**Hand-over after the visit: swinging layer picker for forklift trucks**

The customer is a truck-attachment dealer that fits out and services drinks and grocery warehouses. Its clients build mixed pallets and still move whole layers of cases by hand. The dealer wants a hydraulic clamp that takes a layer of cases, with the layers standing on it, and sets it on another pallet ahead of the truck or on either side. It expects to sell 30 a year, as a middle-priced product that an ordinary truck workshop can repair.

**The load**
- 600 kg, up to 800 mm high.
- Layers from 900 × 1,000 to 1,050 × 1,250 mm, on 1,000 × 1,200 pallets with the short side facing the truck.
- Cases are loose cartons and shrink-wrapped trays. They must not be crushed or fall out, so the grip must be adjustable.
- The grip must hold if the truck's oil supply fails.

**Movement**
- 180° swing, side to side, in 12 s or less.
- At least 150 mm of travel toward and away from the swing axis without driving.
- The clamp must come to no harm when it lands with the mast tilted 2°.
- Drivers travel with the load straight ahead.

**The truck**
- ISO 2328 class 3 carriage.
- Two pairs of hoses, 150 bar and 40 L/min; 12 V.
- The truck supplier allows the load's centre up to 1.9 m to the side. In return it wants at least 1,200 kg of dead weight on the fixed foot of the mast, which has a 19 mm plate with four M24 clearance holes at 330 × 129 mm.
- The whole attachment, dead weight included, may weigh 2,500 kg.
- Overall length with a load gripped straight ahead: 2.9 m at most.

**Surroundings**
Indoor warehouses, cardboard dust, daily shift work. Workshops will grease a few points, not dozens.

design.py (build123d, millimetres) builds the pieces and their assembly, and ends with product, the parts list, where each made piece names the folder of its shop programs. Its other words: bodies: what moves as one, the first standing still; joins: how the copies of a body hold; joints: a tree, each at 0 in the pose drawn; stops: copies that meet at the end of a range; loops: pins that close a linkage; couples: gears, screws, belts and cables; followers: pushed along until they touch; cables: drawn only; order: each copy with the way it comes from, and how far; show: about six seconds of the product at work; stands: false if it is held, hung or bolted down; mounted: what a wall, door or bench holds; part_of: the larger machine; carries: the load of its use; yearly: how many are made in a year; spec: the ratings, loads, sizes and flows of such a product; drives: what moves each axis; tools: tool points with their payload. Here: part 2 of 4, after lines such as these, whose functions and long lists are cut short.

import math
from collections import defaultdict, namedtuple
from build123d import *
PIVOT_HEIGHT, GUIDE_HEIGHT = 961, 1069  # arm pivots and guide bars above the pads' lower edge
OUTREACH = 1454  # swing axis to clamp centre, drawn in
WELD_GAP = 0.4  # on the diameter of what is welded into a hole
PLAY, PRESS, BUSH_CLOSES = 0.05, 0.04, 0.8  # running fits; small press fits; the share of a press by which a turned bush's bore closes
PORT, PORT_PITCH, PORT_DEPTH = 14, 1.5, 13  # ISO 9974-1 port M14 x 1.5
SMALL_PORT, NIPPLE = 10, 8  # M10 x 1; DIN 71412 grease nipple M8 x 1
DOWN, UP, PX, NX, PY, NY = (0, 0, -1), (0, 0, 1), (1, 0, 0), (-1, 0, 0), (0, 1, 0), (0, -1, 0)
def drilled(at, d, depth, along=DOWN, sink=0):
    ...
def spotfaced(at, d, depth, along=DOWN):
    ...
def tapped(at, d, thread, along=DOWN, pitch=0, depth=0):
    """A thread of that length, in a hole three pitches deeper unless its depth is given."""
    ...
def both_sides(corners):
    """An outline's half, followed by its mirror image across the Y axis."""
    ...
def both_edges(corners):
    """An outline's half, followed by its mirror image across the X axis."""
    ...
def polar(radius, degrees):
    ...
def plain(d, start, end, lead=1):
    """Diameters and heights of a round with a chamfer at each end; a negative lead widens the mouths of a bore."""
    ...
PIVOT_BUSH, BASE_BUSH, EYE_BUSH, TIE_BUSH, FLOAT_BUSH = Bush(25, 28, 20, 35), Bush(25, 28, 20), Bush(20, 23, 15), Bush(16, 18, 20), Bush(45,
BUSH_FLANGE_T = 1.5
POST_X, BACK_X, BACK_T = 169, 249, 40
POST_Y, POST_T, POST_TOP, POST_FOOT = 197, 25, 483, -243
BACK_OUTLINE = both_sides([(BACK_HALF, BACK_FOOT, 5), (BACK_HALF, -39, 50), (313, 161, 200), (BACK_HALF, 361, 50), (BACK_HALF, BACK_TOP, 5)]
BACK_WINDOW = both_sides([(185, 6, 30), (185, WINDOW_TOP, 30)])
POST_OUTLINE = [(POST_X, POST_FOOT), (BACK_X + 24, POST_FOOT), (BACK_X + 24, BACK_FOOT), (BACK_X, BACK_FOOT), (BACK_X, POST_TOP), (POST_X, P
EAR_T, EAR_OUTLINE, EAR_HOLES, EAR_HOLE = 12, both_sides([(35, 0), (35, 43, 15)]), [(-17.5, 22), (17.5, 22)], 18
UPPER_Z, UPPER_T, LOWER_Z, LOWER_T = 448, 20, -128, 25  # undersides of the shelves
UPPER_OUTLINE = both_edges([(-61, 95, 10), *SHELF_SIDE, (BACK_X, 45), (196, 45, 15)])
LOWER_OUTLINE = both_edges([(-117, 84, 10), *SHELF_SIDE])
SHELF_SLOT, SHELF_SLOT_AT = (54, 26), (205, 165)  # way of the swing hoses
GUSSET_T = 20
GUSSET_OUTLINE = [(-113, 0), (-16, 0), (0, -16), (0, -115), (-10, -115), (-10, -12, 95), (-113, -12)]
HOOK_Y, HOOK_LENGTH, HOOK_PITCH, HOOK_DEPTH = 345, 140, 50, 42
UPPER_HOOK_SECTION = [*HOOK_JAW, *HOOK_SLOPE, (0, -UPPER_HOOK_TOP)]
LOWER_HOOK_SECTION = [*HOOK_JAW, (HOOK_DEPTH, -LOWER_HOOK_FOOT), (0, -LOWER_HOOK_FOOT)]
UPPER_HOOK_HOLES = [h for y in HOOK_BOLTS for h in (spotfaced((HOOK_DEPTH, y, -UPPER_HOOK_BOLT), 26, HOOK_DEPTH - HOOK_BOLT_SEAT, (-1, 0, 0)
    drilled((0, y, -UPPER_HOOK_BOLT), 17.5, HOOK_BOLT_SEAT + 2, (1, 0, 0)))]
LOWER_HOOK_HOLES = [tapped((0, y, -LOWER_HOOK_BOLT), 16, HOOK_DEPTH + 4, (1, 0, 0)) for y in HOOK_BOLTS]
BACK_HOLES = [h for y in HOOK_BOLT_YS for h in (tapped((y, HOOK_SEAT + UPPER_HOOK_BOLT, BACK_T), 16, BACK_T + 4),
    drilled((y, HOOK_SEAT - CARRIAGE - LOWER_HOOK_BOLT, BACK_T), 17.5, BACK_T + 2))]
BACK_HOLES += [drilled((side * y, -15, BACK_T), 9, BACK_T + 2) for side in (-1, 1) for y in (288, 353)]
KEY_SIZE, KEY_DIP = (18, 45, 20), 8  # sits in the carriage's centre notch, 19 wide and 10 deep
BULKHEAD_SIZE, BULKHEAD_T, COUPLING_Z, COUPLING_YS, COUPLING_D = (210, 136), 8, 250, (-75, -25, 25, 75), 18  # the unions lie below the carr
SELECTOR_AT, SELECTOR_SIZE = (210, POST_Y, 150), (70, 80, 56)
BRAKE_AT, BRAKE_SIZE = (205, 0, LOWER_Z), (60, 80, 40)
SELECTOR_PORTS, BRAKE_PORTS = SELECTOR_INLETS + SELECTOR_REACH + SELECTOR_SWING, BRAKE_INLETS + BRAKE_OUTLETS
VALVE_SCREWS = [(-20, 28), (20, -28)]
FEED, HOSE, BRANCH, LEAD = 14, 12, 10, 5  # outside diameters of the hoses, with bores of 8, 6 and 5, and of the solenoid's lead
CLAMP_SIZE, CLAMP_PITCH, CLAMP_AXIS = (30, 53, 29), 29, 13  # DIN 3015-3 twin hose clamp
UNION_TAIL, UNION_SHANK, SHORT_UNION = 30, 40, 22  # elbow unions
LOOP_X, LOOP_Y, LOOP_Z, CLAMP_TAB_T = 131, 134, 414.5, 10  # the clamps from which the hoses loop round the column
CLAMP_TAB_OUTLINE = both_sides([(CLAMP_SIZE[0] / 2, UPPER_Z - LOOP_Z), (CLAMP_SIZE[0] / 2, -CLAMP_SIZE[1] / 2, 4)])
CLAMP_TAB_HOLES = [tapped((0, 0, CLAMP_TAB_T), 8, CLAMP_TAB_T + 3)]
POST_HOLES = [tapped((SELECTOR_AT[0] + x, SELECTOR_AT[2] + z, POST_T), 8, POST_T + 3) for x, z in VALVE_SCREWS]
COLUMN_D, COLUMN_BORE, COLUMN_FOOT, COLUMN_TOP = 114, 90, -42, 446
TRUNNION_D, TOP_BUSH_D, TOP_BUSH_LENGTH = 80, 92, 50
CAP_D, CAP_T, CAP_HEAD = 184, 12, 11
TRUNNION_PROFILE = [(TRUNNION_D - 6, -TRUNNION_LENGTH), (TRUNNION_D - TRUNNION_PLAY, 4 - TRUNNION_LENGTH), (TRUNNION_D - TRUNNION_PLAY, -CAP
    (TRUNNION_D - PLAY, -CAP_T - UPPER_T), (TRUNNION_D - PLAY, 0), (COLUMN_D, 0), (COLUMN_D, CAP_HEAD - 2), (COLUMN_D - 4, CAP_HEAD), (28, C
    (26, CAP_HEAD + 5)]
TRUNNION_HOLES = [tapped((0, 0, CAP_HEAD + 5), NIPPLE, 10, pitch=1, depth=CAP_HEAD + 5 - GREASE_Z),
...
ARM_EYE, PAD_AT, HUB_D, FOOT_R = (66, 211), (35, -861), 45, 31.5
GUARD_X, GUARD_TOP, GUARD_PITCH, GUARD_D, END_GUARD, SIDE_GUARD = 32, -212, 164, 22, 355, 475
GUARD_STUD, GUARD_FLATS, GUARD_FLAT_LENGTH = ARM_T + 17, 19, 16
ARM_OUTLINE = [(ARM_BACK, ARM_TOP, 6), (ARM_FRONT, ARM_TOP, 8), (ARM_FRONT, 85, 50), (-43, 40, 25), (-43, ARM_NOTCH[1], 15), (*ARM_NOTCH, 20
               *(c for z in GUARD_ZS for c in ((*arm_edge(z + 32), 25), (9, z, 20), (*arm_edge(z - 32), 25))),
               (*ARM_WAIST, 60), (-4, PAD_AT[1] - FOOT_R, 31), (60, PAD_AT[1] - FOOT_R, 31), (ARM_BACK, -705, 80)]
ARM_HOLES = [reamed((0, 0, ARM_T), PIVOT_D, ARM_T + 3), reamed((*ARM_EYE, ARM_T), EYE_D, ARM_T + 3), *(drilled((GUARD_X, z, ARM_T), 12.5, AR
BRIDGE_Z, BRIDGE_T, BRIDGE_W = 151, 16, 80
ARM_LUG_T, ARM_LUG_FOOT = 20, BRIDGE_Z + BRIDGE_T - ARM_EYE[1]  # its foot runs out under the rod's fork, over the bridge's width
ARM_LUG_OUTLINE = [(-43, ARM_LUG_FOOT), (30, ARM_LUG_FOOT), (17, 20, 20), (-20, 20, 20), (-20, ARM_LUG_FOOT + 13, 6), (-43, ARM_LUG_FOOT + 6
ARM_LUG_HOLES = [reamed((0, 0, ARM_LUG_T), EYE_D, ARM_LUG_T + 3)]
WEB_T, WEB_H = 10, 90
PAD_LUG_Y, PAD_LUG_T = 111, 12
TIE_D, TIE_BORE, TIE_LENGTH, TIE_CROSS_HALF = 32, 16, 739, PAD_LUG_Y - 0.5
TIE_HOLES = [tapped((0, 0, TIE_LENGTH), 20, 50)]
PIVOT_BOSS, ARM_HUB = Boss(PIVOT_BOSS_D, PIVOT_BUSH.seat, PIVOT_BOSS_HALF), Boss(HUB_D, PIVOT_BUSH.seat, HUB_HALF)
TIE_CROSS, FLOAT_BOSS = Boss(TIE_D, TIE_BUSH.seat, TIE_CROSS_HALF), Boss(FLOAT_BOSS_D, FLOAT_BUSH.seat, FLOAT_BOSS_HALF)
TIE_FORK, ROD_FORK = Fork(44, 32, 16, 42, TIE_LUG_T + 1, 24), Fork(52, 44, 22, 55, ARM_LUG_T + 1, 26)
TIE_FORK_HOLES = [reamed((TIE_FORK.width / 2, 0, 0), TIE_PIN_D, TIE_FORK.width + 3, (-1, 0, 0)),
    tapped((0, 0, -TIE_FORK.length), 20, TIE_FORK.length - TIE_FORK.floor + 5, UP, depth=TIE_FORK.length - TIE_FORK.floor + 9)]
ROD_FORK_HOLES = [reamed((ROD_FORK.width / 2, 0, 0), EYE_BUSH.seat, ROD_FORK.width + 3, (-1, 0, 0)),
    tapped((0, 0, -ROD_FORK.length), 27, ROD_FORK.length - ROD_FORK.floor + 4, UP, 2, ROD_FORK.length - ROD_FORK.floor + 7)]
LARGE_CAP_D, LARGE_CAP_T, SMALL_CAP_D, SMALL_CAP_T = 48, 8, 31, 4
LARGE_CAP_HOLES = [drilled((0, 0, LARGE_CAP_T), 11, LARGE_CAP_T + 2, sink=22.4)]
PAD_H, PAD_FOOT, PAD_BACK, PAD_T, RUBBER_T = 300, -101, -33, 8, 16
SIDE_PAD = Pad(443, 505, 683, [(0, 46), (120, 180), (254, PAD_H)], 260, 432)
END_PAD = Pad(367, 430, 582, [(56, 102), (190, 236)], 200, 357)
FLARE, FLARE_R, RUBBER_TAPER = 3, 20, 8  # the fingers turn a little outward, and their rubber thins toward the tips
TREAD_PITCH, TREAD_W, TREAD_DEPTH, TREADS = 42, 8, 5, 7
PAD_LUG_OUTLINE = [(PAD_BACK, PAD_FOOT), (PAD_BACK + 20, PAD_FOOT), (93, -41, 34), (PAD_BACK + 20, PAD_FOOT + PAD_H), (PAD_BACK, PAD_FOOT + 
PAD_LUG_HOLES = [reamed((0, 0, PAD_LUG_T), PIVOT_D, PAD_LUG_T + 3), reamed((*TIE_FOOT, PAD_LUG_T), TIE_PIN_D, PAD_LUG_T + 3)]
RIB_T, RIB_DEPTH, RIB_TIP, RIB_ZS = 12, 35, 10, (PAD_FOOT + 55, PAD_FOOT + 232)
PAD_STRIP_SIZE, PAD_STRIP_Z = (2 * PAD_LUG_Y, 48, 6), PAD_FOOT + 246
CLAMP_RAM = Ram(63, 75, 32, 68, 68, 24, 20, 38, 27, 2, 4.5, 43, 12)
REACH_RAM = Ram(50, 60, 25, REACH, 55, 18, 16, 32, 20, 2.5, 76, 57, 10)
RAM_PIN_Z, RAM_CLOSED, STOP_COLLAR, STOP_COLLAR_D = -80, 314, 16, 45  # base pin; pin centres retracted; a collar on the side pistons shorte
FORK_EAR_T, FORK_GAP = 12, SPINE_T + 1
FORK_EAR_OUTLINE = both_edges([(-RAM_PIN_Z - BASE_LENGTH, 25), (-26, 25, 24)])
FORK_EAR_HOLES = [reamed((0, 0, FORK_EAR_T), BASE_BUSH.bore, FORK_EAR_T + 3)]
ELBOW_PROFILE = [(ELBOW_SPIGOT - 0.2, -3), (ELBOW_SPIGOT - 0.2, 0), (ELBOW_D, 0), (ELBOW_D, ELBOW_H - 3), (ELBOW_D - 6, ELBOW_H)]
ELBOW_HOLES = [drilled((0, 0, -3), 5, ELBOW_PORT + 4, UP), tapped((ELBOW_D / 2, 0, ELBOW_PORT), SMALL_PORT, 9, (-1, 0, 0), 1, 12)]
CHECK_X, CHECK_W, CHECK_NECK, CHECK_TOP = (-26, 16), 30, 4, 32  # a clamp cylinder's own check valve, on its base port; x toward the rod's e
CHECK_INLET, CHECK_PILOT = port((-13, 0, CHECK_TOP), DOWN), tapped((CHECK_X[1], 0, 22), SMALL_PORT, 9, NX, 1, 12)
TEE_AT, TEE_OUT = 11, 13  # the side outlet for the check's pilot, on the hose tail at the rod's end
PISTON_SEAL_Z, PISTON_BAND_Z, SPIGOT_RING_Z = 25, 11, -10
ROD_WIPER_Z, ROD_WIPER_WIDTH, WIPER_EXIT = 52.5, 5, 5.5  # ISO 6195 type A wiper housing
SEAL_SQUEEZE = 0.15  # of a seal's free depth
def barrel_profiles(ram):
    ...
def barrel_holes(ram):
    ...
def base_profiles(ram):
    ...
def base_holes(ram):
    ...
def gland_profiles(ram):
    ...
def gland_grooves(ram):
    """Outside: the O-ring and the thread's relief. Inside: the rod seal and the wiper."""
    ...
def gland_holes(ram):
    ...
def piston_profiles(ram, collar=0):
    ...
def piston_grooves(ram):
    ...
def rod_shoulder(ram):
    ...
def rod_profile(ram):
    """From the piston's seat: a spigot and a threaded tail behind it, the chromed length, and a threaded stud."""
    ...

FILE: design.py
def rod_grooves(ram):
    return [(ram.spigot - 3.2, SPIGOT_RING_Z - 1.4, SPIGOT_RING_Z + 1.4), (ram.stud - 1.5 * ram.stud_pitch, rod_shoulder(ram), rod_shoulder(ram) + 3.5)]


def rod_socket(ram):
    """The pilot of the hexagon socket in the stud's tip, by which the rod is held while its nuts are tightened."""
    return drilled((0, 0, rod_shoulder(ram) + ram.stud_length), ram.key + 0.25, ram.key + 4)


def bush_profiles(bore, seat, length, flange_d=0, flange_t=0):
    """A bronze bush as turned, from z = -length to 0, with its flange above that. Pressed in, its bore closes to size."""
    press = 0.08 if seat < 60 else 0.1
    d = seat + press
    top = [(d, 0), (flange_d, 0), (flange_d, flange_t - 0.5), (flange_d - 1, flange_t)] if flange_d else [(d, -0.5), (d - 1, 0)]
    return [(d - 1, -length), (d, 1 - length), *top], plain(bore + BUSH_CLOSES * press, -length, flange_t, -0.4)


TOP_BUSH = bush_profiles(TRUNNION_D, TOP_BUSH_D, TOP_BUSH_LENGTH)
THRUST_BUSH = bush_profiles(JOURNAL_D, BOSS_BORE, BOSS_TOP - BOSS_FOOT, THRUST_D, THRUST_T)
FOOT_BUSH = bush_profiles(FOOT_JOURNAL, FOOT_BUSH_D, FOOT_BUSH_LENGTH - 1, FOOT_BUSH_D + 12, FOOT_FLANGE)

Pin = namedtuple("Pin", "d half screw")
ARM_PIN, PAD_PIN = Pin(PIVOT_D, ARM_Y + ARM_T, 10), Pin(PIVOT_D, PAD_LUG_Y + PAD_LUG_T, 10)
EYE_PIN, BASE_PIN = Pin(EYE_D, ARM_Y + ARM_T, 8), Pin(BASE_BUSH.bore, FORK_GAP / 2 + FORK_EAR_T, 8)
TIE_PIN, FORK_PIN = Pin(TIE_PIN_D, PAD_LUG_Y + PAD_LUG_T, 8), Pin(TIE_PIN_D, TIE_FORK.width / 2, 8)


def pin_profile(pin):
    return plain(pin.d - PLAY, -pin.half, pin.half)


def pin_holes(pin):
    return [tapped((0, 0, s * pin.half), pin.screw, 3 * pin.screw - 10, (0, 0, -s)) for s in (-1, 1)]


def guard_profile(length):
    return [(9, -GUARD_STUD), (12, 1.5 - GUARD_STUD), (12, 0), (GUARD_D, 0), (GUARD_D, length - 2), (GUARD_D - 4, length)]


# ================================================================ sketches and features
def outline(corners):
    """A face through corners (x, y), or (x, y, radius) where they are rounded."""
    points, runs = [Vector(c[0], c[1]) for c in corners], []
    for k, corner in enumerate(corners):
        p = points[k]
        if len(corner) < 3:
            runs.append((p,))
            continue
        back, on = (points[k - 1] - p).normalized(), (points[(k + 1) % len(points)] - p).normalized()
        half = math.acos(back.dot(on)) / 2
        leg, crown = corner[2] / math.tan(half), corner[2] / math.sin(half) - corner[2]
        runs.append((p + back * leg, p + (back + on).normalized() * crown, p + on * leg))
    edges = []
    for run, following in zip(runs, runs[1:] + runs[:1]):
        if len(run) == 3:
            edges.append(Edge.make_three_point_arc(*run))
        if (following[0] - run[-1]).length > 1e-6:
            edges.append(Edge.make_line(run[-1], following[0]))
    face = Face(Wire(edges))
    return face if face.normal_at().Z > 0 else -face


def oblong(length, width, radius=0, at=(0, 0)):
    return outline([(at[0] + x * length / 2, at[1] + y * width / 2, *([radius] if radius else [])) for x, y in ((-1, -1), (1, -1), (1, 1), (-1, 1))])


def disc(d, at=(0, 0)):
    return Face(Wire.make_circle(d / 2, Plane(origin=(*at, 0))))


def half_section(outer, inner=()):
    """The section of a round piece beside the Z axis, from diameters and heights that both run upward."""
    inner = list(inner) or [(0, outer[-1][1])]
    if inner[0][0] == 0:
        inner = [(0, outer[0][1]), *inner]
    elif inner[-1][0] == 0:
        inner = [*inner, (0, outer[-1][1])]
    return Plane.XZ * outline([(d / 2, z) for d, z in [*outer, *reversed(inner)]])


def cut_grooves(grooves, open_to=200):
    """Grooves (root diameter, from z, to z), open to the outside, or to a smaller diameter if they lie in a bore."""
    for d, start, end in grooves:
        revolve(Plane.XZ * outline([(d / 2, start), (open_to / 2, start), (open_to / 2, end), (d / 2, end)]), Axis.Z, mode=Mode.SUBTRACT)


def cut_holes(holes):
    for h in holes:
        core = h.d - h.pitch
        wall = [(h.sink / 2, 0), (h.d / 2, (h.sink - h.d) / 2)] if h.sink else [(h.d / 2, 0)]
        if h.kind == "tap":
            wall += [(h.d / 2, h.thread), (core / 2, h.thread)]
        tip = h.depth + (0 if h.kind == "flat" else core / 2 / math.tan(math.radians(59)))
        section = Plane(origin=h.at, z_dir=h.along) * (Plane.XZ * outline([(0, 0), *wall, (core / 2, h.depth), (0, tip)]))
        revolve(section, Axis(h.at, h.along), mode=Mode.SUBTRACT)


def plate(shape, thickness, windows=(), holes=()):
    """A cut plate on z = 0, with its cut-outs and its drilled holes."""
    with BuildPart() as piece:
        extrude(shape, amount=thickness, dir=UP)
        for window in windows:
            extrude(window, amount=thickness, dir=UP, mode=Mode.SUBTRACT)
        cut_holes(holes)
    return piece.part


def turned(outer, inner=(), grooves=(), holes=(), inner_grooves=()):
    with BuildPart() as piece:
        revolve(half_section(outer, inner), Axis.Z)
        cut_grooves(grooves)
        cut_grooves(inner_grooves, open_to=2)
        cut_holes(holes)
    return piece.part


def boss(size):
    return turned(plain(size.d, -size.half, size.half), plain(size.bore, -size.half, size.half, -0.5))


def flank(module, teeth, thinning, tip, root, steps=5):
    """Radii and half angles along a 20 degree involute flank, from the root to the tip."""
    base = module * teeth / 2 * math.cos(math.radians(20))
    involute = lambda r: math.tan(math.acos(base / r)) - math.acos(base / r)
    half = (math.pi * module / 2 - thinning) / (module * teeth) + involute(module * teeth / 2)
    radii = [max(base, root) + (tip - max(base, root)) * k / (steps - 1) for k in range(steps)]
    return [(r, math.degrees(half - involute(r))) for r in radii]


def gear_section(module, teeth, backlash, shift=0):
    """Involute teeth with the fillets that a hob leaves, one of them on the X axis."""
    tip, root = module * (teeth / 2 + shift + 1), module * (teeth / 2 + shift - 1.25)
    side, edges = flank(module, teeth, backlash - 2 * shift * module * math.tan(math.radians(20)), tip, root), []
    (base, half), flare = side[0], math.degrees(0.38 * module / root)
    fillet = [(root, half + flare), (root + 0.26 * (base - root), half + 0.3 * flare), side[0]]
    for k in range(teeth):
        a, b = 360 * k / teeth, 360 * (k + 1) / teeth
        for s in (-1, 1):
            edges += [Edge.make_three_point_arc(*(polar(r, a + s * t) for r, t in fillet)), Edge.make_spline([Vector(polar(r, a + s * t)) for r, t in side])]
        edges.append(Edge.make_three_point_arc(*(polar(tip, a + s * side[-1][1]) for s in (-1, 0, 1))))
        edges.append(Edge.make_three_point_arc(polar(root, a + half + flare), polar(root, (a + b) / 2), polar(root, b - half - flare)))
    return Face(Wire.combine(edges)[0])


def spline_broach():
    """Corners of the broach that cuts the hub's spline."""
    side = flank(SPLINE_MODULE, SPLINE_TEETH, -SPLINE_PLAY, SPLINE_D / 2 + 0.4, SPLINE_BORE / 2 - 0.2, 3)
    return [polar(r, 360 * k / SPLINE_TEETH + s * t) for k in range(SPLINE_TEETH) for s, way in ((-1, side), (1, side[::-1])) for r, t in way]


# ================================================================ mounting frame
def make_back_plate():
    return plate(outline(BACK_OUTLINE), BACK_T, [outline(BACK_WINDOW)], BACK_HOLES)


def make_post():
    return plate(outline(POST_OUTLINE), POST_T)


def make_valve_post():
    return plate(outline(POST_OUTLINE), POST_T, holes=POST_HOLES)


def make_lifting_ear():
    return plate(outline(EAR_OUTLINE), EAR_T, [disc(EAR_HOLE, at) for at in EAR_HOLES])


def make_upper_shelf():
    return plate(outline(UPPER_OUTLINE), UPPER_T, holes=[TRUNNION_SEAT, *UPPER_HOLES])


def make_lower_shelf():
    return plate(outline(LOWER_OUTLINE), LOWER_T, [disc(BOSS_SPIGOT + WELD_GAP), oblong(*SHELF_SLOT, 12, SHELF_SLOT_AT)], LOWER_HOLES)


def make_gusset():
    return plate(outline(GUSSET_OUTLINE), GUSSET_T)


def make_centring_key():
    return plate(oblong(*KEY_SIZE[:2], 3), KEY_SIZE[2])


def make_bulkhead():
    return plate(oblong(*BULKHEAD_SIZE, 8, (0, 40)), BULKHEAD_T, [disc(12.5), *(disc(COUPLING_D + 0.5, (y, 0)) for y in COUPLING_YS)])


def make_clamp_tab():
    return plate(outline(CLAMP_TAB_OUTLINE), CLAMP_TAB_T, holes=CLAMP_TAB_HOLES)


def make_key_bar():
    return plate(oblong(*KEY_BAR_SIZE[:2]), KEY_BAR_SIZE[2])


def make_bearing_boss():
    return turned(BOSS_OUTER, BOSS_INNER, holes=BOSS_HOLES)


def hook(section, holes):
    with BuildPart() as piece:
        extrude(Plane.XZ * outline(section), amount=HOOK_LENGTH / 2, both=True)
        cut_holes(holes)
    return piece.part


def make_upper_hook():
    return hook(UPPER_HOOK_SECTION, UPPER_HOOK_HOLES)


def make_lower_hook():
    return hook(LOWER_HOOK_SECTION, LOWER_HOOK_HOLES)


# ================================================================ swing
def make_trunnion():
    return turned(TRUNNION_PROFILE, holes=TRUNNION_HOLES)


def make_trunnion_flange():
    return plate(disc(CAP_D), CAP_T, [disc(TRUNNION_D + WELD_GAP)], CAP_HOLES)


def make_top_bush():
    return turned(*TOP_BUSH)


def make_thrust_bush():
    return turned(*THRUST_BUSH, THRUST_GROOVES[:1], THRUST_HOLES, THRUST_GROOVES[1:])


def make_foot_bush():
    return turned(*FOOT_BUSH)


def make_pinion_shaft():
    with BuildPart() as piece:
        revolve(half_section(SHAFT_PROFILE), Axis.Z)
        cut_grooves(SHAFT_RELIEF)
        for gear, (start, end) in (((MODULE, TEETH, BACKLASH, SHIFT), PINION_Z), ((SPLINE_MODULE, SPLINE_TEETH, 0), SPLINE_Z)):
            gaps = disc(PINION_D + 10) - gear_section(*gear)
            extrude(Pos(0, 0, start) * gaps, amount=end - start, dir=UP, mode=Mode.SUBTRACT)
    return piece.part


def make_rack():
    tip, root, slope = RACK_LINE + MODULE, RACK_LINE - 1.25 * MODULE, math.tan(math.radians(20))
    gap = lambda x: math.pi * MODULE / 4 + (x - RACK_LINE) * slope
    middles = [(k - RACK_GAPS // 2) * math.pi * MODULE for k in range(RACK_GAPS)]
    teeth = [(x, z + s * gap(x)) for z in middles for x, s in ((tip, -1), (root, -1), (root, 1), (tip, 1))]
    with BuildPart() as piece:
        revolve(half_section(RACK_PROFILE), Axis.Z)
        cut_grooves(RACK_GROOVES)
        extrude(Plane.XZ * outline([(RACK_D, -RACK_FLAT), (tip, -RACK_FLAT), *teeth, (tip, RACK_FLAT), (RACK_D, RACK_FLAT)]), amount=RACK_D, both=True,
            mode=Mode.SUBTRACT)
    return piece.part


def make_gear_housing():
    with BuildPart() as piece:
        extrude(oblong(HOUSING_X[1] - HOUSING_X[0], 2 * HOUSING_HALF, at=(sum(HOUSING_X) / 2, 0)), amount=HOUSING_H, dir=DOWN)
        cut_holes(PINION_BORES + TUBE_SOCKETS + RACK_BORES)
        cut_holes(HOUSING_HOLES)
    return piece.part


def make_housing_cover():
    return turned(COVER_OUTER, COVER_INNER, holes=COVER_HOLES)


def make_rack_tube():
    return turned(RACK_TUBE_OUTER, RACK_TUBE_INNER, RACK_TUBE_GROOVES)


def make_rack_cap():
    with BuildPart() as piece:
        extrude(Pos(0, 0, -RACK_SOCKET) * oblong(RACK_CAP, RACK_CAP, 4), amount=RACK_SOCKET + RACK_CAP_T, dir=UP)
        cut_holes([RACK_CAP_SOCKET, *RACK_CAP_HOLES])
        cut_grooves([CUSHION_GROOVE], open_to=NOSE_D - 2)
    return piece.part


# ================================================================ counterweight
def make_wide_slab():
    return plate(outline(WIDE_OUTLINE), SLAB_T, [oblong(*SLING_SLOT, 31, (0, SLING_Z))], SLAB_HOLES)


def make_narrow_slab():
    return plate(outline(NARROW_OUTLINE), SLAB_T, holes=SLAB_HOLES)


def make_weight_plate():
    return plate(oblong(*FRONT_PLATE_SIZE, 15), FRONT_PLATE_T, [disc(M24_HOLE, (y, 0)) for y in TIE_YS])


def make_weight_spacer():
    return plate(oblong(*SPACER_SIZE, 10, (0, -30)), SPACER_T, [disc(M24_HOLE, (y, 0)) for y in TIE_YS])


def make_hanger():
    return plate(outline(HANGER_OUTLINE), HANGER_T, [disc(M24_HOLE, at) for at in MAST_BOLTS], HANGER_HOLES)


def make_mast_hook():
    return plate(outline(MAST_HOOK_OUTLINE), MAST_HOOK_T)


# ================================================================ boom
def make_column():
    return turned(COLUMN_OUTER, COLUMN_INNER, holes=[TOP_BUSH_SEAT])


def make_column_hub():
    with BuildPart() as piece:
        revolve(half_section(HUB_OUTER, HUB_INNER), Axis.Z)
        cut_holes([HUB_SEAT])
        extrude(Pos(0, 0, HUB_PILOT) * outline(spline_broach()), amount=HUB_TOP - HUB_PILOT, dir=UP, mode=Mode.SUBTRACT)
    return piece.part


def slotted(outer, inner, length, grooves=(), holes=()):
    """A tube with a round-ended slot along its +X side, open at z = 0."""
    with BuildPart() as piece:
        revolve(half_section(outer, inner), Axis.Z)
        cut_grooves(grooves, open_to=2)
        extrude(Plane.YZ * oblong(SLOT_WIDTH, 2 * length, SLOT_WIDTH / 2), amount=GUIDE_D, dir=(1, 0, 0), mode=Mode.SUBTRACT)
        cut_holes(holes)
    return piece.part


def make_guide_tube():
    return slotted([(GUIDE_D, 0), (GUIDE_D, GUIDE_LENGTH)], plain(GUIDE_BORE, 0, GUIDE_LENGTH, -1), SLOT_LENGTH, GUIDE_GROOVES, GUIDE_HOLES)


def make_front_liner():
    return slotted(LINER_OUTER, LINER_INNER, 2 * LINER_LENGTH)


def make_rear_liner():
    return turned(SHOE_OUTER, SHOE_INNER)


def make_guide_wiper():
    return plate(disc(GUIDE_D - 2), WIPER_T, [disc(BAR_D - 1), oblong(GUIDE_D, SLOT_WIDTH, at=(GUIDE_D / 2, 0))])


def guide_holes():
    return [disc(GUIDE_D + WELD_GAP, (y, 0)) for y in (-GUIDE_Y, GUIDE_Y)]


def make_front_yoke():
    return plate(outline(FRONT_YOKE_OUTLINE), FRONT_YOKE_T, guide_holes())


def make_rear_yoke():
    return plate(outline(REAR_YOKE_OUTLINE), YOKE_T, guide_holes(), REAR_YOKE_HOLES)


def make_tower_side():
    return plate(outline(TOWER_OUTLINE), TOWER_T, [oblong(*TOWER_SLOT, 5, TOWER_SLOT_AT)])


def make_tower_roof():
    unions = [disc(COUPLING_D + 0.5, (x, s * y)) for x, y in (CLAMP_UNION_AT, REACH_UNION_AT) for s in (-1, 1)]
    return plate(outline(both_edges([(x, TOWER_Y) for x in ROOF_X])), ROOF_T, [disc(COLUMN_D + WELD_GAP), *unions])


def make_tower_floor():
    return plate(outline(both_edges([(x, FLOOR_HALF) for x in FLOOR_X])), FLOOR_T, [disc(COLUMN_D + WELD_GAP)])


def make_strap():
    return plate(outline(STRAP_OUTLINE), STRAP_T)


def wing_edges():
    """From the strap's lower corner: up along the strap, and out over the guide tube."""
    run, rise = polar(WING_LENGTH, STRAP_ANGLE)
    return Vector(run, 0, rise), Vector(0, WING_WIDTH, -WING_DROP)


def make_wing():
    along, out = wing_edges()
    return plate(outline([(0, 0), (along.length, 0, 1), (*polar(out.length, along.get_angle(out)), 2)]), WING_T)


def make_hose_tab():
    return plate(outline(TAB_OUTLINE), TAB_T, [disc(20, at) for at in TAB_HOLES])


def saddle_blank():
    return plate(outline(SADDLE_OUTLINE), SADDLE_T, guide_holes()[1:])


def make_lug_saddle():
    with BuildPart() as piece:
        add(saddle_blank())
        split(bisect_by=Plane.YZ.offset(SADDLE_FLAT), keep=Keep.BOTTOM)
    return piece.part


def make_red_lug():
    return plate(outline(RED_LUG_OUTLINE), RED_LUG_T, holes=RED_LUG_HOLES)


def make_switch_flag():
    return plate(oblong(FLAG_X[1] - FLAG_X[0], FLAG_W, at=(sum(FLAG_X) / 2, 0)), FLAG_T, [disc(COLUMN_D + WELD_GAP)])


# ================================================================ slide and neck
def make_guide_bar():
    bed = oblong(TONGUE_T, BED_X[1] - BED_X[0], BED_R, (0, sum(BED_X) / 2 - BAR_X))
    with BuildPart() as piece:
        revolve(half_section(BAR_PROFILE), Axis.Z)
        cut_grooves(BAR_GROOVES)
        extrude(Plane.YZ.offset(BED_FLOOR) * bed, amount=BAR_D, dir=PX, mode=Mode.SUBTRACT)
        cut_holes(BAR_HOLES)
    return piece.part


def slide_outline(half):
    return outline(both_edges([(SLIDE_X[0], half), (SLIDE_X[1], half), *SLIDE_NOTCH]))


def make_slide_plate():
    step = (SLIDE_T - TONGUE_T + PLAY) / 2
    rebates = [oblong(2 * TONGUE_DEPTH, 2 * step, at=(s * SLIDE_HALF, z)) for s in (-1, 1) for z in (0, SLIDE_T)]
    with BuildPart() as piece:
        extrude(slide_outline(SLIDE_HALF), amount=SLIDE_T, dir=UP)
        extrude([Plane.YZ.offset(SLIDE_X[0]) * rebate for rebate in rebates], amount=SLIDE_X[1] - SLIDE_X[0], dir=PX, mode=Mode.SUBTRACT)
        cut_holes(SLIDE_HOLES)
    return piece.part


def make_cheek():
    return plate(outline(CHEEK_OUTLINE), CHEEK_T, holes=[FLOAT_SEAT])

def make_stop_plate():
    return plate(outline(STOP_OUTLINE), STOP_T, [oblong(*STOP_WINDOW, 12, (0, STOP_WINDOW_Z))])


def make_skid():
    return plate(oblong(*SKID_SIZE[:2], 4), SKID_SIZE[2])


def make_fin():
    return plate(outline(FIN_OUTLINE), FIN_T)


def make_rod_lug():
    return plate(outline(ROD_LUG_OUTLINE), ROD_LUG_T, [disc(SLEEVE_D + 2 * ROD_FLOAT, (0, REACH_Z))])


def make_rod_sleeve():
    return turned(SLEEVE_OUTER, holes=SLEEVE_HOLES)


def make_rod_washer():
    return plate(disc(SLEEVE_FLANGE_D), SLEEVE_FLANGE_T, [disc(REACH_RAM.stud + 1)])


def make_float_pin():
    return turned(FLOAT_PIN_OUTER, FLOAT_PIN_INNER, FLOAT_GROOVES)


def make_float_boss():
    return boss(FLOAT_BOSS)


def beam(start, end, middle, holes, wall=BEAM_WALL, radius=BEAM_R):
    """A length of box section along X."""
    section = oblong(BEAM_W, BEAM_H, radius, (0, middle)) - oblong(BEAM_W - 2 * wall, BEAM_H - 2 * wall, radius - wall, (0, middle))
    with BuildPart() as piece:
        extrude(Plane.YZ.offset(start) * section, amount=end - start, dir=(1, 0, 0))
        cut_holes(holes)
    return piece.part


def make_neck():
    return beam(NECK_X, NECK_X + NECK_LENGTH, NECK_Z, [spotfaced((FLOAT_AT[0], BEAM_W, FLOAT_AT[1]), FLOAT_BOSS_D + WELD_GAP, 2 * BEAM_W, (0, -1, 0))], NECK_WALL, NECK_R)


def make_keel():
    return plate(outline(KEEL_OUTLINE), KEEL_T)


def make_level_plate():
    return plate(outline(LEVEL_OUTLINE), LEVEL_T, holes=LEVEL_HOLES)


def flange(holes):
    return plate(outline(FLANGE_OUTLINE), FLANGE_T, [oblong(*FLANGE_WINDOW, 10, (0, FLANGE_WINDOW_Z))], holes)


def make_flange_rib():
    return plate(outline(FLANGE_RIB_OUTLINE), FLANGE_RIB_T)


def make_neck_flange():
    return flange(NECK_FLANGE_HOLES)


# ================================================================ cross frame
def make_beam_flange():
    return flange(BEAM_FLANGE_HOLES)


def make_main_beam():
    return beam(-END_PIVOT - OVERHANG, FLANGE_X, BEAM_Z, MAIN_BEAM_HOLES)


def make_side_beam():
    return beam(BEAM_W / 2, SIDE_PIVOT + OVERHANG, BEAM_Z, SIDE_BEAM_HOLES)


def make_beam_cap():
    return plate(oblong(BEAM_W - 4, BEAM_H - 4, BEAM_R - 2), END_CAP_T)


def make_pivot_boss():
    return boss(PIVOT_BOSS)


def spine_end(pivot):
    return [(pivot + c[0], *c[1:]) for c in SPINE_END]


def make_main_spine():
    windows = [disc(SPINE_HOLE, (s * (END_PIVOT + SPINE_HOLE_AT[0]), SPINE_HOLE_AT[1])) for s in (-1, 1)]
    return plate(outline(both_sides(spine_end(END_PIVOT))), SPINE_T, windows, MAIN_SPINE_HOLES)


def make_side_spine():
    corners = [*spine_end(SIDE_PIVOT), (SPINE_T / 2, SPINE_TOP), (SPINE_T / 2, BEAM_TOP)]
    return plate(outline(corners), SPINE_T, holes=SIDE_SPINE_HOLES)


def make_doubler():
    return plate(outline(both_edges([(DOUBLER_X, DOUBLER_W / 2), (FLANGE_X, DOUBLER_W / 2)])), DOUBLER_T)


def collar_side(top):
    """Half of a collar that straddles a beam, from beside the spine round to the beam's top."""
    flank_y = BEAM_W / 2 + 0.2
    return [(SPINE_T / 2 + 10, top, 30), (COLLAR_HALF, BEAM_TOP + 4, 15), (COLLAR_HALF, BEAM_FOOT, 6), (flank_y, BEAM_FOOT), (flank_y, BEAM_TOP, BEAM_R - 2)]


def collar(corners, sides):
    return plate(outline(corners), COLLAR_T, [disc(HOSE_HOLE, (s * y, z)) for s in sides for y, z in COLLAR_HOLES])


def make_half_collar():
    return collar([(SPINE_T / 2, COLLAR_TOP), *collar_side(COLLAR_TOP), (SPINE_T / 2, BEAM_TOP)], (1,))


def make_collar():
    return collar(both_sides(collar_side(COLLAR_TOP)), (-1, 1))


def make_low_collar():
    notch = [(DOUBLER_NOTCH / 2, BEAM_TOP), (DOUBLER_NOTCH / 2, BEAM_TOP + DOUBLER_T)]
    return collar(both_sides(collar_side(LOW_COLLAR_TOP) + notch), (-1, 1))


def make_tie_lug():
    return plate(outline(TIE_LUG_OUTLINE), TIE_LUG_T, holes=TIE_LUG_HOLES)


def make_manifold_seat():
    return plate(oblong(*MANIFOLD_SIZE[:2], 4), SEAT_T, holes=MANIFOLD_SEAT_HOLES)


def make_regulator_seat():
    return plate(oblong(*REGULATOR_SIZE[:2], 4), SEAT_T, holes=REGULATOR_SEAT_HOLES)


def make_manifold():
    with BuildPart() as piece:
        extrude(oblong(*MANIFOLD_SIZE[:2]), amount=MANIFOLD_SIZE[2], dir=UP)
        cut_holes(MANIFOLD_HOLES)
    return piece.part


# ================================================================ arms and tie rods
def make_arm_plate():
    return plate(outline(ARM_OUTLINE), ARM_T, [disc(HUB_D + WELD_GAP, PAD_AT)], ARM_HOLES)


def make_arm_bridge():
    return plate(oblong(BRIDGE_W, 2 * ARM_Y), BRIDGE_T)


def make_arm_lug():
    return plate(outline(ARM_LUG_OUTLINE), ARM_LUG_T, holes=ARM_LUG_HOLES)


def make_arm_web():
    return plate(oblong(2 * ARM_Y, WEB_H), WEB_T)


def make_arm_hub():
    return boss(ARM_HUB)


def guard_rod(length):
    with BuildPart() as piece:
        revolve(half_section(guard_profile(length)), Axis.Z)
        for side in (-1, 1):  # spanner flats
            extrude(oblong(GUARD_D, GUARD_D, at=(side * (GUARD_FLATS + GUARD_D) / 2, 0)), amount=GUARD_FLAT_LENGTH, dir=UP, mode=Mode.SUBTRACT)
    return piece.part


def make_end_guard_rod():
    return guard_rod(END_GUARD)


def make_side_guard_rod():
    return guard_rod(SIDE_GUARD)


def make_tie_tube():
    with BuildPart() as piece:
        extrude(disc(TIE_D) - disc(TIE_BORE), amount=TIE_LENGTH, dir=UP)
        extrude(oblong(2 * TIE_D, 2 * TIE_D), amount=TIE_D / 4, dir=UP, mode=Mode.SUBTRACT)
        extrude(Plane.YZ * disc(TIE_D + 0.2), amount=TIE_D, both=True, mode=Mode.SUBTRACT)  # sits on the cross tube
        cut_holes(TIE_HOLES)
    return piece.part


def make_tie_cross():
    return boss(TIE_CROSS)


def fork(size, holes):
    """A clevis with its pin along X through the origin and its thread below."""
    with BuildPart() as piece:
        extrude(Pos(0, 0, -size.length) * oblong(size.width, size.height), amount=size.length + size.nose, dir=UP)
        extrude(Pos(0, 0, -size.floor) * oblong(size.slot, size.height), amount=size.floor + size.nose, dir=UP, mode=Mode.SUBTRACT)
        cut_holes(holes)
    return piece.part


def make_tie_fork():
    return fork(TIE_FORK, TIE_FORK_HOLES)


def make_rod_fork():
    return fork(ROD_FORK, ROD_FORK_HOLES)


def pivot_pin(pin):
    return turned(pin_profile(pin), holes=pin_holes(pin))


def make_arm_pin():
    return pivot_pin(ARM_PIN)


def make_pad_pin():
    return pivot_pin(PAD_PIN)


def make_eye_pin():
    return pivot_pin(EYE_PIN)


def make_base_pin():
    return pivot_pin(BASE_PIN)


def make_tie_pin():
    return pivot_pin(TIE_PIN)


def make_fork_pin():
    return pivot_pin(FORK_PIN)


def make_large_cap():
    return plate(disc(LARGE_CAP_D), LARGE_CAP_T, holes=LARGE_CAP_HOLES)


def make_small_cap():
    return plate(disc(SMALL_CAP_D), SMALL_CAP_T, [disc(9)])


# ================================================================ pads: X along, Y up, the plate's front face on z = 0
def pad_layer(pad, low, high, tapers=(0, 0)):
    """The section of a layer between two heights over the plate's front face, following the flare of the fingers."""
    centre, (run, rise) = PAD_T + FLARE_R, polar(1, FLARE)

    def face_line(z, taper):
        radius = centre - z
        knee = pad.bend + radius * math.tan(math.radians(FLARE / 2))
        return [(knee, z, radius), (pad.bend + radius * rise + (pad.tip - pad.bend) * run - taper * rise, centre - (radius - taper) * run + (pad.tip - pad.bend) * rise)]

    return Plane.XZ * outline(both_sides(face_line(low, tapers[0]) + face_line(high, tapers[1])[::-1]))


def finger_gaps(pad):
    """What is cut away between and beside the fingers."""
    edges = [-20, *(z for finger in pad.fingers for z in finger), PAD_H + 20]
    gaps = [(low, high) for low, high in zip(edges[::2], edges[1::2]) if high > 0 and low < PAD_H]
    return [oblong(pad.tip, high - low, 6, (s * (pad.body + pad.tip / 2), (low + high) / 2)) for s in (-1, 1) for low, high in gaps]


def pad_plate(pad):
    with BuildPart() as piece:
        extrude(pad_layer(pad, 0, PAD_T), amount=PAD_H, dir=(0, 1, 0))
        extrude(finger_gaps(pad), amount=40, both=True, mode=Mode.SUBTRACT)
    return piece.part


def pad_facing(pad):
    with BuildPart() as piece:
        extrude(pad_layer(pad, -RUBBER_T, 0, (RUBBER_TAPER, 0)), amount=PAD_H, dir=(0, 1, 0))
        groove = pad_layer(pad._replace(tip=pad.tip + 5), -RUBBER_T - 1, TREAD_DEPTH - RUBBER_T, (0, RUBBER_TAPER - 3))
        grooves = [Pos(0, PAD_H / 2 + (k - TREADS // 2) * TREAD_PITCH - TREAD_W / 2, 0) * groove for k in range(TREADS)]
        extrude(grooves, amount=TREAD_W, dir=(0, 1, 0), mode=Mode.SUBTRACT)
        extrude(finger_gaps(pad), amount=40, both=True, mode=Mode.SUBTRACT)
    return piece.part


def pad_rib(pad):
    root = PAD_LUG_Y + PAD_LUG_T
    return plate(outline([(root, 0), (pad.rib_end, 0), (pad.rib_end, RIB_TIP), (pad.rib_knee, RIB_DEPTH), (root, RIB_DEPTH)]), RIB_T)


def make_end_pad_plate():
    return pad_plate(END_PAD)


def make_side_pad_plate():
    return pad_plate(SIDE_PAD)


def make_end_facing():
    return pad_facing(END_PAD)


def make_side_facing():
    return pad_facing(SIDE_PAD)


def make_end_rib():
    return pad_rib(END_PAD)


def make_side_rib():
    return pad_rib(SIDE_PAD)


def make_middle_rib():
    return plate(oblong(2 * PAD_LUG_Y, RIB_DEPTH, at=(0, RIB_DEPTH / 2)), RIB_T)


def make_pad_lug():
    return plate(outline(PAD_LUG_OUTLINE), PAD_LUG_T, holes=PAD_LUG_HOLES)


def make_pad_strip():
    return plate(oblong(*PAD_STRIP_SIZE[:2]), PAD_STRIP_SIZE[2])


# ================================================================ cylinders
def barrel(ram):
    return turned(*barrel_profiles(ram), holes=barrel_holes(ram))


def base(ram):
    return turned(*base_profiles(ram), holes=base_holes(ram))


def gland(ram):
    outside, inside = gland_grooves(ram)
    return turned(*gland_profiles(ram), outside, gland_holes(ram), inside)


def piston(ram, collar=0):
    return turned(*piston_profiles(ram, collar), piston_grooves(ram))


def piston_rod(ram):
    socket = rod_socket(ram)
    with BuildPart() as piece:
        revolve(half_section(rod_profile(ram)), Axis.Z)
        cut_grooves(rod_grooves(ram))
        cut_holes([socket])
        extrude(hexagon(ram.key, socket.at[2]), amount=ram.key, dir=DOWN, mode=Mode.SUBTRACT)
    return piece.part


def make_clamp_barrel():
    return barrel(CLAMP_RAM)


def make_clamp_base():
    return base(CLAMP_RAM)


def make_clamp_gland():
    return gland(CLAMP_RAM)


def make_clamp_piston():
    return piston(CLAMP_RAM)


def make_side_piston():
    return piston(CLAMP_RAM, STOP_COLLAR)


def make_clamp_rod():
    return piston_rod(CLAMP_RAM)


def make_reach_barrel():
    return barrel(REACH_RAM)


def make_reach_base():
    return base(REACH_RAM)


def make_reach_gland():
    return gland(REACH_RAM)


def make_reach_piston():
    return piston(REACH_RAM)


def make_reach_rod():
    return piston_rod(REACH_RAM)


def make_reach_flange():
    windows = [w for s in (-1, 1) for w in (disc(13.5, (s * REACH_SCREW_Y, 0)), disc(GUIDE_HOLE, (s * CLAMP_PITCH / 2, SLIDE_HOSE_Z - REACH_Z)))]
    return plate(outline(REACH_FLANGE_OUTLINE), REACH_FLANGE_T, [disc(REACH_RAM.tube + WELD_GAP), *windows])


def make_fork_ear():
    return plate(outline(FORK_EAR_OUTLINE), FORK_EAR_T, holes=FORK_EAR_HOLES)


def make_port_elbow():
    return turned(ELBOW_PROFILE, holes=ELBOW_HOLES)


# ================================================================ bought parts
HEX_FLATS = {8: 13, 10: 16, 12: 18, 14: 19, 16: 24, 18: 24, 20: 30, 24: 36, 27: 41}


def hexagon(flats, z=0):
    return Pos(0, 0, z) * outline([polar(flats / math.sqrt(3), 60 * k) for k in range(6)])


def shank(d, length):
    return [(d - 1.2, -length), (d, 0.6 - length), (d, 0)]


def hex_body(flats, height):
    """A hexagon with chamfered corners, standing on z = 0."""
    corners, edge = flats * 2 / math.sqrt(3) + 0.02, flats * 0.062
    extrude(hexagon(flats), amount=height, dir=UP)
    revolve(half_section([(flats - 0.02, 0), (corners, edge), (corners, height - edge), (flats - 0.02, height)]), Axis.Z, mode=Mode.INTERSECT)


def hex_bolt(d, length):
    with BuildPart() as piece:
        hex_body(HEX_FLATS[d], 0.625 * d)
        revolve(half_section(shank(d, length)), Axis.Z)
    return piece.part


def hex_nut(d, height, collar=0):
    with BuildPart() as piece:
        hex_body(HEX_FLATS[d], height)
        if collar:
            revolve(half_section([(0.94 * HEX_FLATS[d], height), (0.8 * HEX_FLATS[d], height + collar)]), Axis.Z)
        extrude(disc(d), amount=height + collar, dir=UP, mode=Mode.SUBTRACT)
    return piece.part


def socket_screw(profile, key, depth):
    with BuildPart() as piece:
        revolve(half_section(profile), Axis.Z)
        extrude(hexagon(key, profile[-1][1]), amount=depth, dir=DOWN, mode=Mode.SUBTRACT)
    return piece.part


def cap_screw(d, length):
    head, key = {8: (13, 6), 10: (16, 8), 12: (18, 10), 16: (24, 14)}[d]
    return socket_screw([*shank(d, length), (head, 0), (head, 0.9 * d), (0.88 * head, d)], key, 0.55 * d)


def countersunk_screw_m10(length):
    return socket_screw([(8, -length), (10, 1 - length), (10, -6.2), (22.4, 0)], 6, 4.4)


def button_screw_m8(length):
    return socket_screw([*shank(8, length), (14, 0), (14, 0.7), (12.7, 1.8), (9.8, 3.4), (6, 4.4)], 5, 2.6)


def ring(inside, outside, width, split=0):
    with BuildPart() as piece:
        extrude(Pos(0, 0, -width / 2) * (disc(outside) - disc(inside)), amount=width, dir=UP)
        if split:
            extrude(oblong(outside, split, at=(outside / 2, 0)), amount=width, both=True, mode=Mode.SUBTRACT)
    return piece.part


def o_ring(bore, cord):
    with BuildPart() as piece:
        Torus((bore + cord) / 2, cord / 2)
    return piece.part


def piston_seal(bore):
    return ring(bore - 2 * SEAL_DEPTH, bore + 2 * SEAL_DEPTH * SEAL_SQUEEZE, SEAL_WIDTH - 0.7)


def wear_band(bore):
    return ring(bore - 2 * BAND_DEPTH, bore - PLAY, BAND_WIDTH - 0.3, split=2)


def rod_seal(rod):
    """A U-cup, open to the oil below it."""
    lip, heel, half = rod - 2 * ROD_SEAL_DEPTH * SEAL_SQUEEZE, rod + 2 * ROD_SEAL_DEPTH, ROD_SEAL_WIDTH / 2 - 0.3
    hollow = [(rod + 1.5, -half), (rod + 3, 1.2), (heel - 3, 1.2), (heel - 2, -half)]
    with BuildPart() as piece:
        revolve(Plane.XZ * outline([(d / 2, z) for d, z in [(lip, -half), *hollow, (heel, -half), (heel, half), (rod + 0.4, half)]]), Axis.Z)
    return piece.part


def wiper(rod):
    """Its heel lies in the groove, and its lip stands out of the gland."""
    heel, half = rod + 2 * ROD_SEAL_DEPTH, ROD_WIPER_WIDTH / 2 - 0.1
    return turned([(heel, -half), (heel, half), (rod + WIPER_EXIT - 1, half), (rod + 1.5, half + 3)], [(rod + 0.5, -half), (rod - 1, half + 3)])


def wrapped_bush(bush):
    """From z = -length to 0."""
    d, top = bush.seat + PRESS, BUSH_FLANGE_T * bool(bush.flange)
    flange = [(bush.flange, 0), (bush.flange, top)] if top else []
    return turned([(d - 0.6, -bush.length), (d, 0.6 - bush.length), (d, 0), *flange], plain(bush.bore, -bush.length, top, -0.3))


def grommet(bore, hole, wall):
    lip = hole + 3
    return turned([(lip - 3, -wall - 2), (lip, -wall), (hole, -wall), (hole, 0), (lip, 0), (lip - 1, 2)], [(bore, -wall - 2), (bore, 2)])


def edge_strip():
    """A U section with a round back, along Y; the plate's edge lies on x = 0, its middle on z = 0."""
    inside, outside = FLOOR_T / 2, FLOOR_T / 2 + EDGE_STRIP_T
    section = both_edges([(0, inside), (EDGE_STRIP_LEG, inside), (EDGE_STRIP_LEG, outside, 1.5), (-EDGE_STRIP_T, outside, 3)])
    with BuildPart() as piece:
        extrude(Plane.XZ * outline(section), amount=EDGE_STRIP_LENGTH / 2, both=True)
    return piece.part


def tube_cap():
    """Pushed into a guide tube; it breathes through its hole."""
    return turned([(GUIDE_BORE - 1, -7), (GUIDE_BORE + 0.04, -6), (GUIDE_BORE + 0.04, 0), (GUIDE_D, 0), (GUIDE_D - 3, 3)],
        [(GUIDE_BORE - 4, -7), (GUIDE_BORE - 4, 0), (5, 0), (5, 3)])


def circlip():
    return plate(disc(50, (1.2, 0)), CLIP_T, [disc(CLIP_GROOVE), oblong(20, 6, at=(-22, 0))])


def fitting(thread, length, flats, collar, top, bore=0):
    """A screwed-in part: its thread below z = 0, a hexagon."""
    with BuildPart() as piece:
        hex_body(flats, collar)
        revolve(half_section([*shank(thread, length), (thread, 1)]), Axis.Z)
        if top:
            revolve(half_section([(d, collar + z) for d, z in top]), Axis.Z)
        if bore:
            extrude(Pos(0, 0, -length) * disc(bore), amount=length + collar + 12, dir=UP, mode=Mode.SUBTRACT)
    return piece.part


def grease_nipple():
    return fitting(NIPPLE, 5.5, 9, 3, [(6, 0), (4.5, 2), (6.5, 4), (6.5, 5), (3.5, 7)], 2)


def cushion_valve():
    """Its nose seals in the gallery, so that the bypass reaches the port only past the relief poppet or through the bleed orifice."""
    with BuildPart() as piece:
        add(fitting(PORT, 11, 22, 8, [(16, 0), (16, 6), (10, 8), (10, 16), (5, 24)]))
        revolve(half_section(plain(GALLERY_D - PLAY, -26, -10, 0.5)), Axis.Z)
        cut_grooves([CARTRIDGE_GROOVE])
    return piece.part


BANJO_H, BANJO_D, ELBOW_TAIL, FERRULE, FITTING_HEX = 14, 20, 17, 16, 8


def elbow_tail():
    return fitting(SMALL_PORT, 7, 14, 5, [(12, 0), (12, ELBOW_TAIL - 5)], 5)


def hose_fitting():
    return fitting(PORT, 11, 19, FITTING_HEX, [(17, 0), (17, FERRULE)], 7)


def banjo(eyes, ferrule=0):
    """A hollow bolt through one or two hose eyes; a tee has a further hose on its head."""
    with BuildPart() as piece:
        revolve(half_section([*shank(PORT, 11), (BANJO_D - 2, 0), *((d, k * BANJO_H + z) for k in range(eyes)
            for d, z in ((BANJO_D, 2), (BANJO_D, BANJO_H - 2), (BANJO_D - 2, BANJO_H)))]), Axis.Z)
        extrude(hexagon(17, eyes * BANJO_H), amount=5, dir=UP)
        if ferrule:
            extrude(Pos(0, 0, eyes * BANJO_H + 5) * disc(16), amount=ferrule, dir=UP)
        extrude(Pos(0, 0, -11) * disc(7), amount=eyes * BANJO_H + 8 + 2 * ferrule, dir=UP, mode=Mode.SUBTRACT)
    return piece.part


def tee_tail():
    """An elbow tail with a side outlet along X."""
    with BuildPart() as piece:
        add(elbow_tail())
        extrude(Plane.YZ * disc(11, (0, TEE_AT)), amount=TEE_OUT, dir=PX)
        cut_holes([drilled((0, 0, -7), 5, ELBOW_TAIL + 7, UP), drilled((TEE_OUT, 0, TEE_AT), 5, TEE_OUT, NX)])
    return piece.part


def cylinder_check():
    """Its stud goes into the cylinder's base port below z = 0."""
    with BuildPart() as piece:
        extrude(Pos(0, 0, CHECK_NECK) * oblong(CHECK_X[1] - CHECK_X[0], CHECK_W, 2, (sum(CHECK_X) / 2, 0)), amount=CHECK_TOP - CHECK_NECK, dir=UP)
        revolve(half_section([*shank(PORT, 11), (BANJO_D, 0), (BANJO_D, CHECK_NECK + 1)]), Axis.Z)
        extrude(Pos(0, 0, -11) * disc(7), amount=19, dir=UP, mode=Mode.SUBTRACT)
        cut_holes([CHECK_INLET, CHECK_PILOT])
    return piece.part


def elbow_union(height):
    """Its shank goes through a wall below z = 0, and its tail points along X at that height."""
    with BuildPart() as piece:
        add(fitting(COUPLING_D, UNION_SHANK, 24, 8, [(20, 0), (20, height), (16, height + 2)]))
        extrude(Plane.YZ * disc(17, (0, height)), amount=UNION_TAIL, dir=PX)
        cut_holes([drilled((0, 0, -UNION_SHANK), 9, UNION_SHANK + height, UP), drilled((UNION_TAIL, 0, height), 8, UNION_TAIL, NX)])
    return piece.part


def twin_clamp():
    length, _, height = CLAMP_SIZE
    bores = [drilled((length / 2, s * CLAMP_PITCH / 2, CLAMP_AXIS), FEED, length + 2, NX) for s in (-1, 1)]
    return plate(oblong(*CLAMP_SIZE[:2], 2), height, [disc(9)], bores)


def valve(size, screws, ports, cartridges=(), plugs=()):
    """A valve block on z = 0. cartridges: a plane on its face and the profile that stands out there."""
    with BuildPart() as piece:
        extrude(oblong(*size[:2], 2), amount=size[2], dir=UP)
        for face, profile in cartridges:
            revolve(face * half_section(profile), Axis(face.origin, face.z_dir))
        for face in plugs:
            extrude(face * (hexagon(19) - disc(8)), amount=10, dir=face.z_dir)
        cut_holes([*ports, *(drilled((x, y, size[2]), 9, size[2] + 2) for x, y in screws)])
    return piece.part


def regulator():
    length, width, height = REGULATOR_SIZE
    stem = [(26, 0), (26, 8), (28, 10), (28, 22), (24, 24), (24, 50), (18, 52), (18, 57), (21, 58), (21, 68), (14, 70), (14, 85)]
    ends = [(Plane((length / 2, 0, height / 2), z_dir=(1, 0, 0)), stem), (Plane((-length / 2, 0, height / 2), z_dir=(-1, 0, 0)), stem[:8])]
    return valve(REGULATOR_SIZE, REGULATOR_SCREWS, REGULATOR_INLETS + REGULATOR_OUTLETS, ends, [Plane((x, -width / 2, height / 2), z_dir=NY) for x in REGULATOR_PLUGS])


def brake_valve():
    stem = [(22, 0), (22, 18), (14, 20), (14, 34)]
    return valve(BRAKE_SIZE, VALVE_SCREWS, BRAKE_PORTS, [(Plane((BRAKE_SIZE[0] / 2, y, BRAKE_SIZE[2] - 14), z_dir=(1, 0, 0)), stem) for y in (-18, 18)])


def selector_valve():
    coil = [(44, 0), (44, 48), (22, 50), (22, 60)]
    return valve(SELECTOR_SIZE, VALVE_SCREWS, SELECTOR_PORTS, [(Plane((0, SELECTOR_SIZE[1] / 2, SELECTOR_SIZE[2] / 2), z_dir=(0, 1, 0)), coil)])


# ================================================================ where each copy sits, what holds it, and how it goes in
HEAD = Pos(0, 0, -PAD_FOOT - (Rot(0, SIDE_LEAN, 0) * Pos(PAD_AT[0], 0, PAD_AT[1])).position.Z)  # the side pads stand on the floor
BOOM = HEAD * Pos(OUTREACH, 0, GUIDE_HEIGHT - PIVOT_HEIGHT)
places, bodies, joins, order, joints, loops, stops, drives, cables = defaultdict(list), defaultdict(list), [], [], [], [], [], [], []


def point(frame, at=(0, 0, 0)):
    return [round(v, 4) for v in (frame * Pos(*at)).position]


def direction(frame, way):
    return [round(v, 6) for v in (frame * Pos(*way)).position - frame.position]


def axial(at, way, x=None):
    """A round piece with its Z along that way."""
    return Location(Plane(origin=at, x_dir=x, z_dir=way))


def lengthwise(y, thickness, x=0, z=0):
    """A plate that stands along x, its middle at y."""
    return Pos(x, y + thickness / 2, z) * Rot(90, 0, 0)


def crosswise(x, y=0, z=0):
    """A plate that stands across x, from x on."""
    return axial((x, y, z), PX, PY)


def mouth_of(hole):
    """The place of what is screwed into a hole."""
    return axial(hole.at, -Vector(hole.along))


SELECTOR, BRAKE = axial(SELECTOR_AT, NY, PX), axial(BRAKE_AT, DOWN, PX)
MANIFOLD, REGULATOR = (Pos(x, 0, SPINE_TOP + SEAT_T) for x in (MANIFOLD_X, REGULATOR_X))


class Unit:
    """What is built aside as one, in a frame of its own."""

    def __init__(self, name, body, frame):
        self.name, self.body, self.frame, self.steps = name, body, frame, []

    def put(self, piece, *spots, way=None, travel=100, body=None, opened=False, path=None, **held):
        """Copies come in along their own Z unless a way is given. held: a join, and the copies that it goes to."""
        names = []
        for spot in spots:
            places[piece].append(self.frame * spot)
            name = f"{piece}-{len(places[piece])}"
            names.append(name)
            bodies[body or self.body].append(name)
            joins.extend([name, other, kind] for kind, others in held.items() for other in ([others] if isinstance(others, str) else others))
            move = {"in_place": "opened"} if opened else {"from": direction(self.frame, way) if way else direction(self.frame * spot, UP), "travel": travel}
            if path:
                move = {"path": [direction(self.frame, leg) for leg in path]}
            if len(names) > 1 and {**self.steps[-1], "put": 0} == {**move, "put": 0}:
                self.steps[-1]["put"].append(name)
            else:
                self.steps.append({"put": [name], **move} if self.steps else {"put": [name]})
        return names if len(names) > 1 else names[0]

    def take(self, unit, way=None, travel=100, path=None):
        move = {"path": [direction(self.frame, leg) for leg in path]} if path else {"from": direction(self.frame, way), "travel": travel} if way else {}
        self.steps += [{"group": unit.name, "steps": unit.steps}, {"put": ["@" + unit.name], **move}]

    def pin(self, piece, pin, at, body):
        """A pin along y, with a cap and a screw at each end."""
        cap, screw, thickness = ("Large cap", "Large cap screw", LARGE_CAP_T) if pin.screw == 10 else ("Small cap", "Small cap screw", SMALL_CAP_T)
        self.put(piece, at * axial((0, 0, 0), NY), travel=2 * pin.half + 10, body=body)
        for side in (-1, 1):
            self.put(cap, at * axial((0, side * pin.half, 0), (0, side, 0)), travel=15, body=body)
            self.put(screw, at * axial((0, side * (pin.half + thickness), 0), (0, side, 0)), travel=30, body=body)

    def clamp(self, at):
        self.put("Hose clamp", at, travel=40)
        self.put("Clamp screw", at * Pos(0, 0, CLAMP_SIZE[2]), travel=50)


def hinge(name, on, moves, frame, at=(0, 0, 0), axis=NY, **more):
    joints.append({"name": name, "type": "hinge", "on": on, "moves": moves, "at": point(frame, at), "axis": direction(frame, axis), **more})
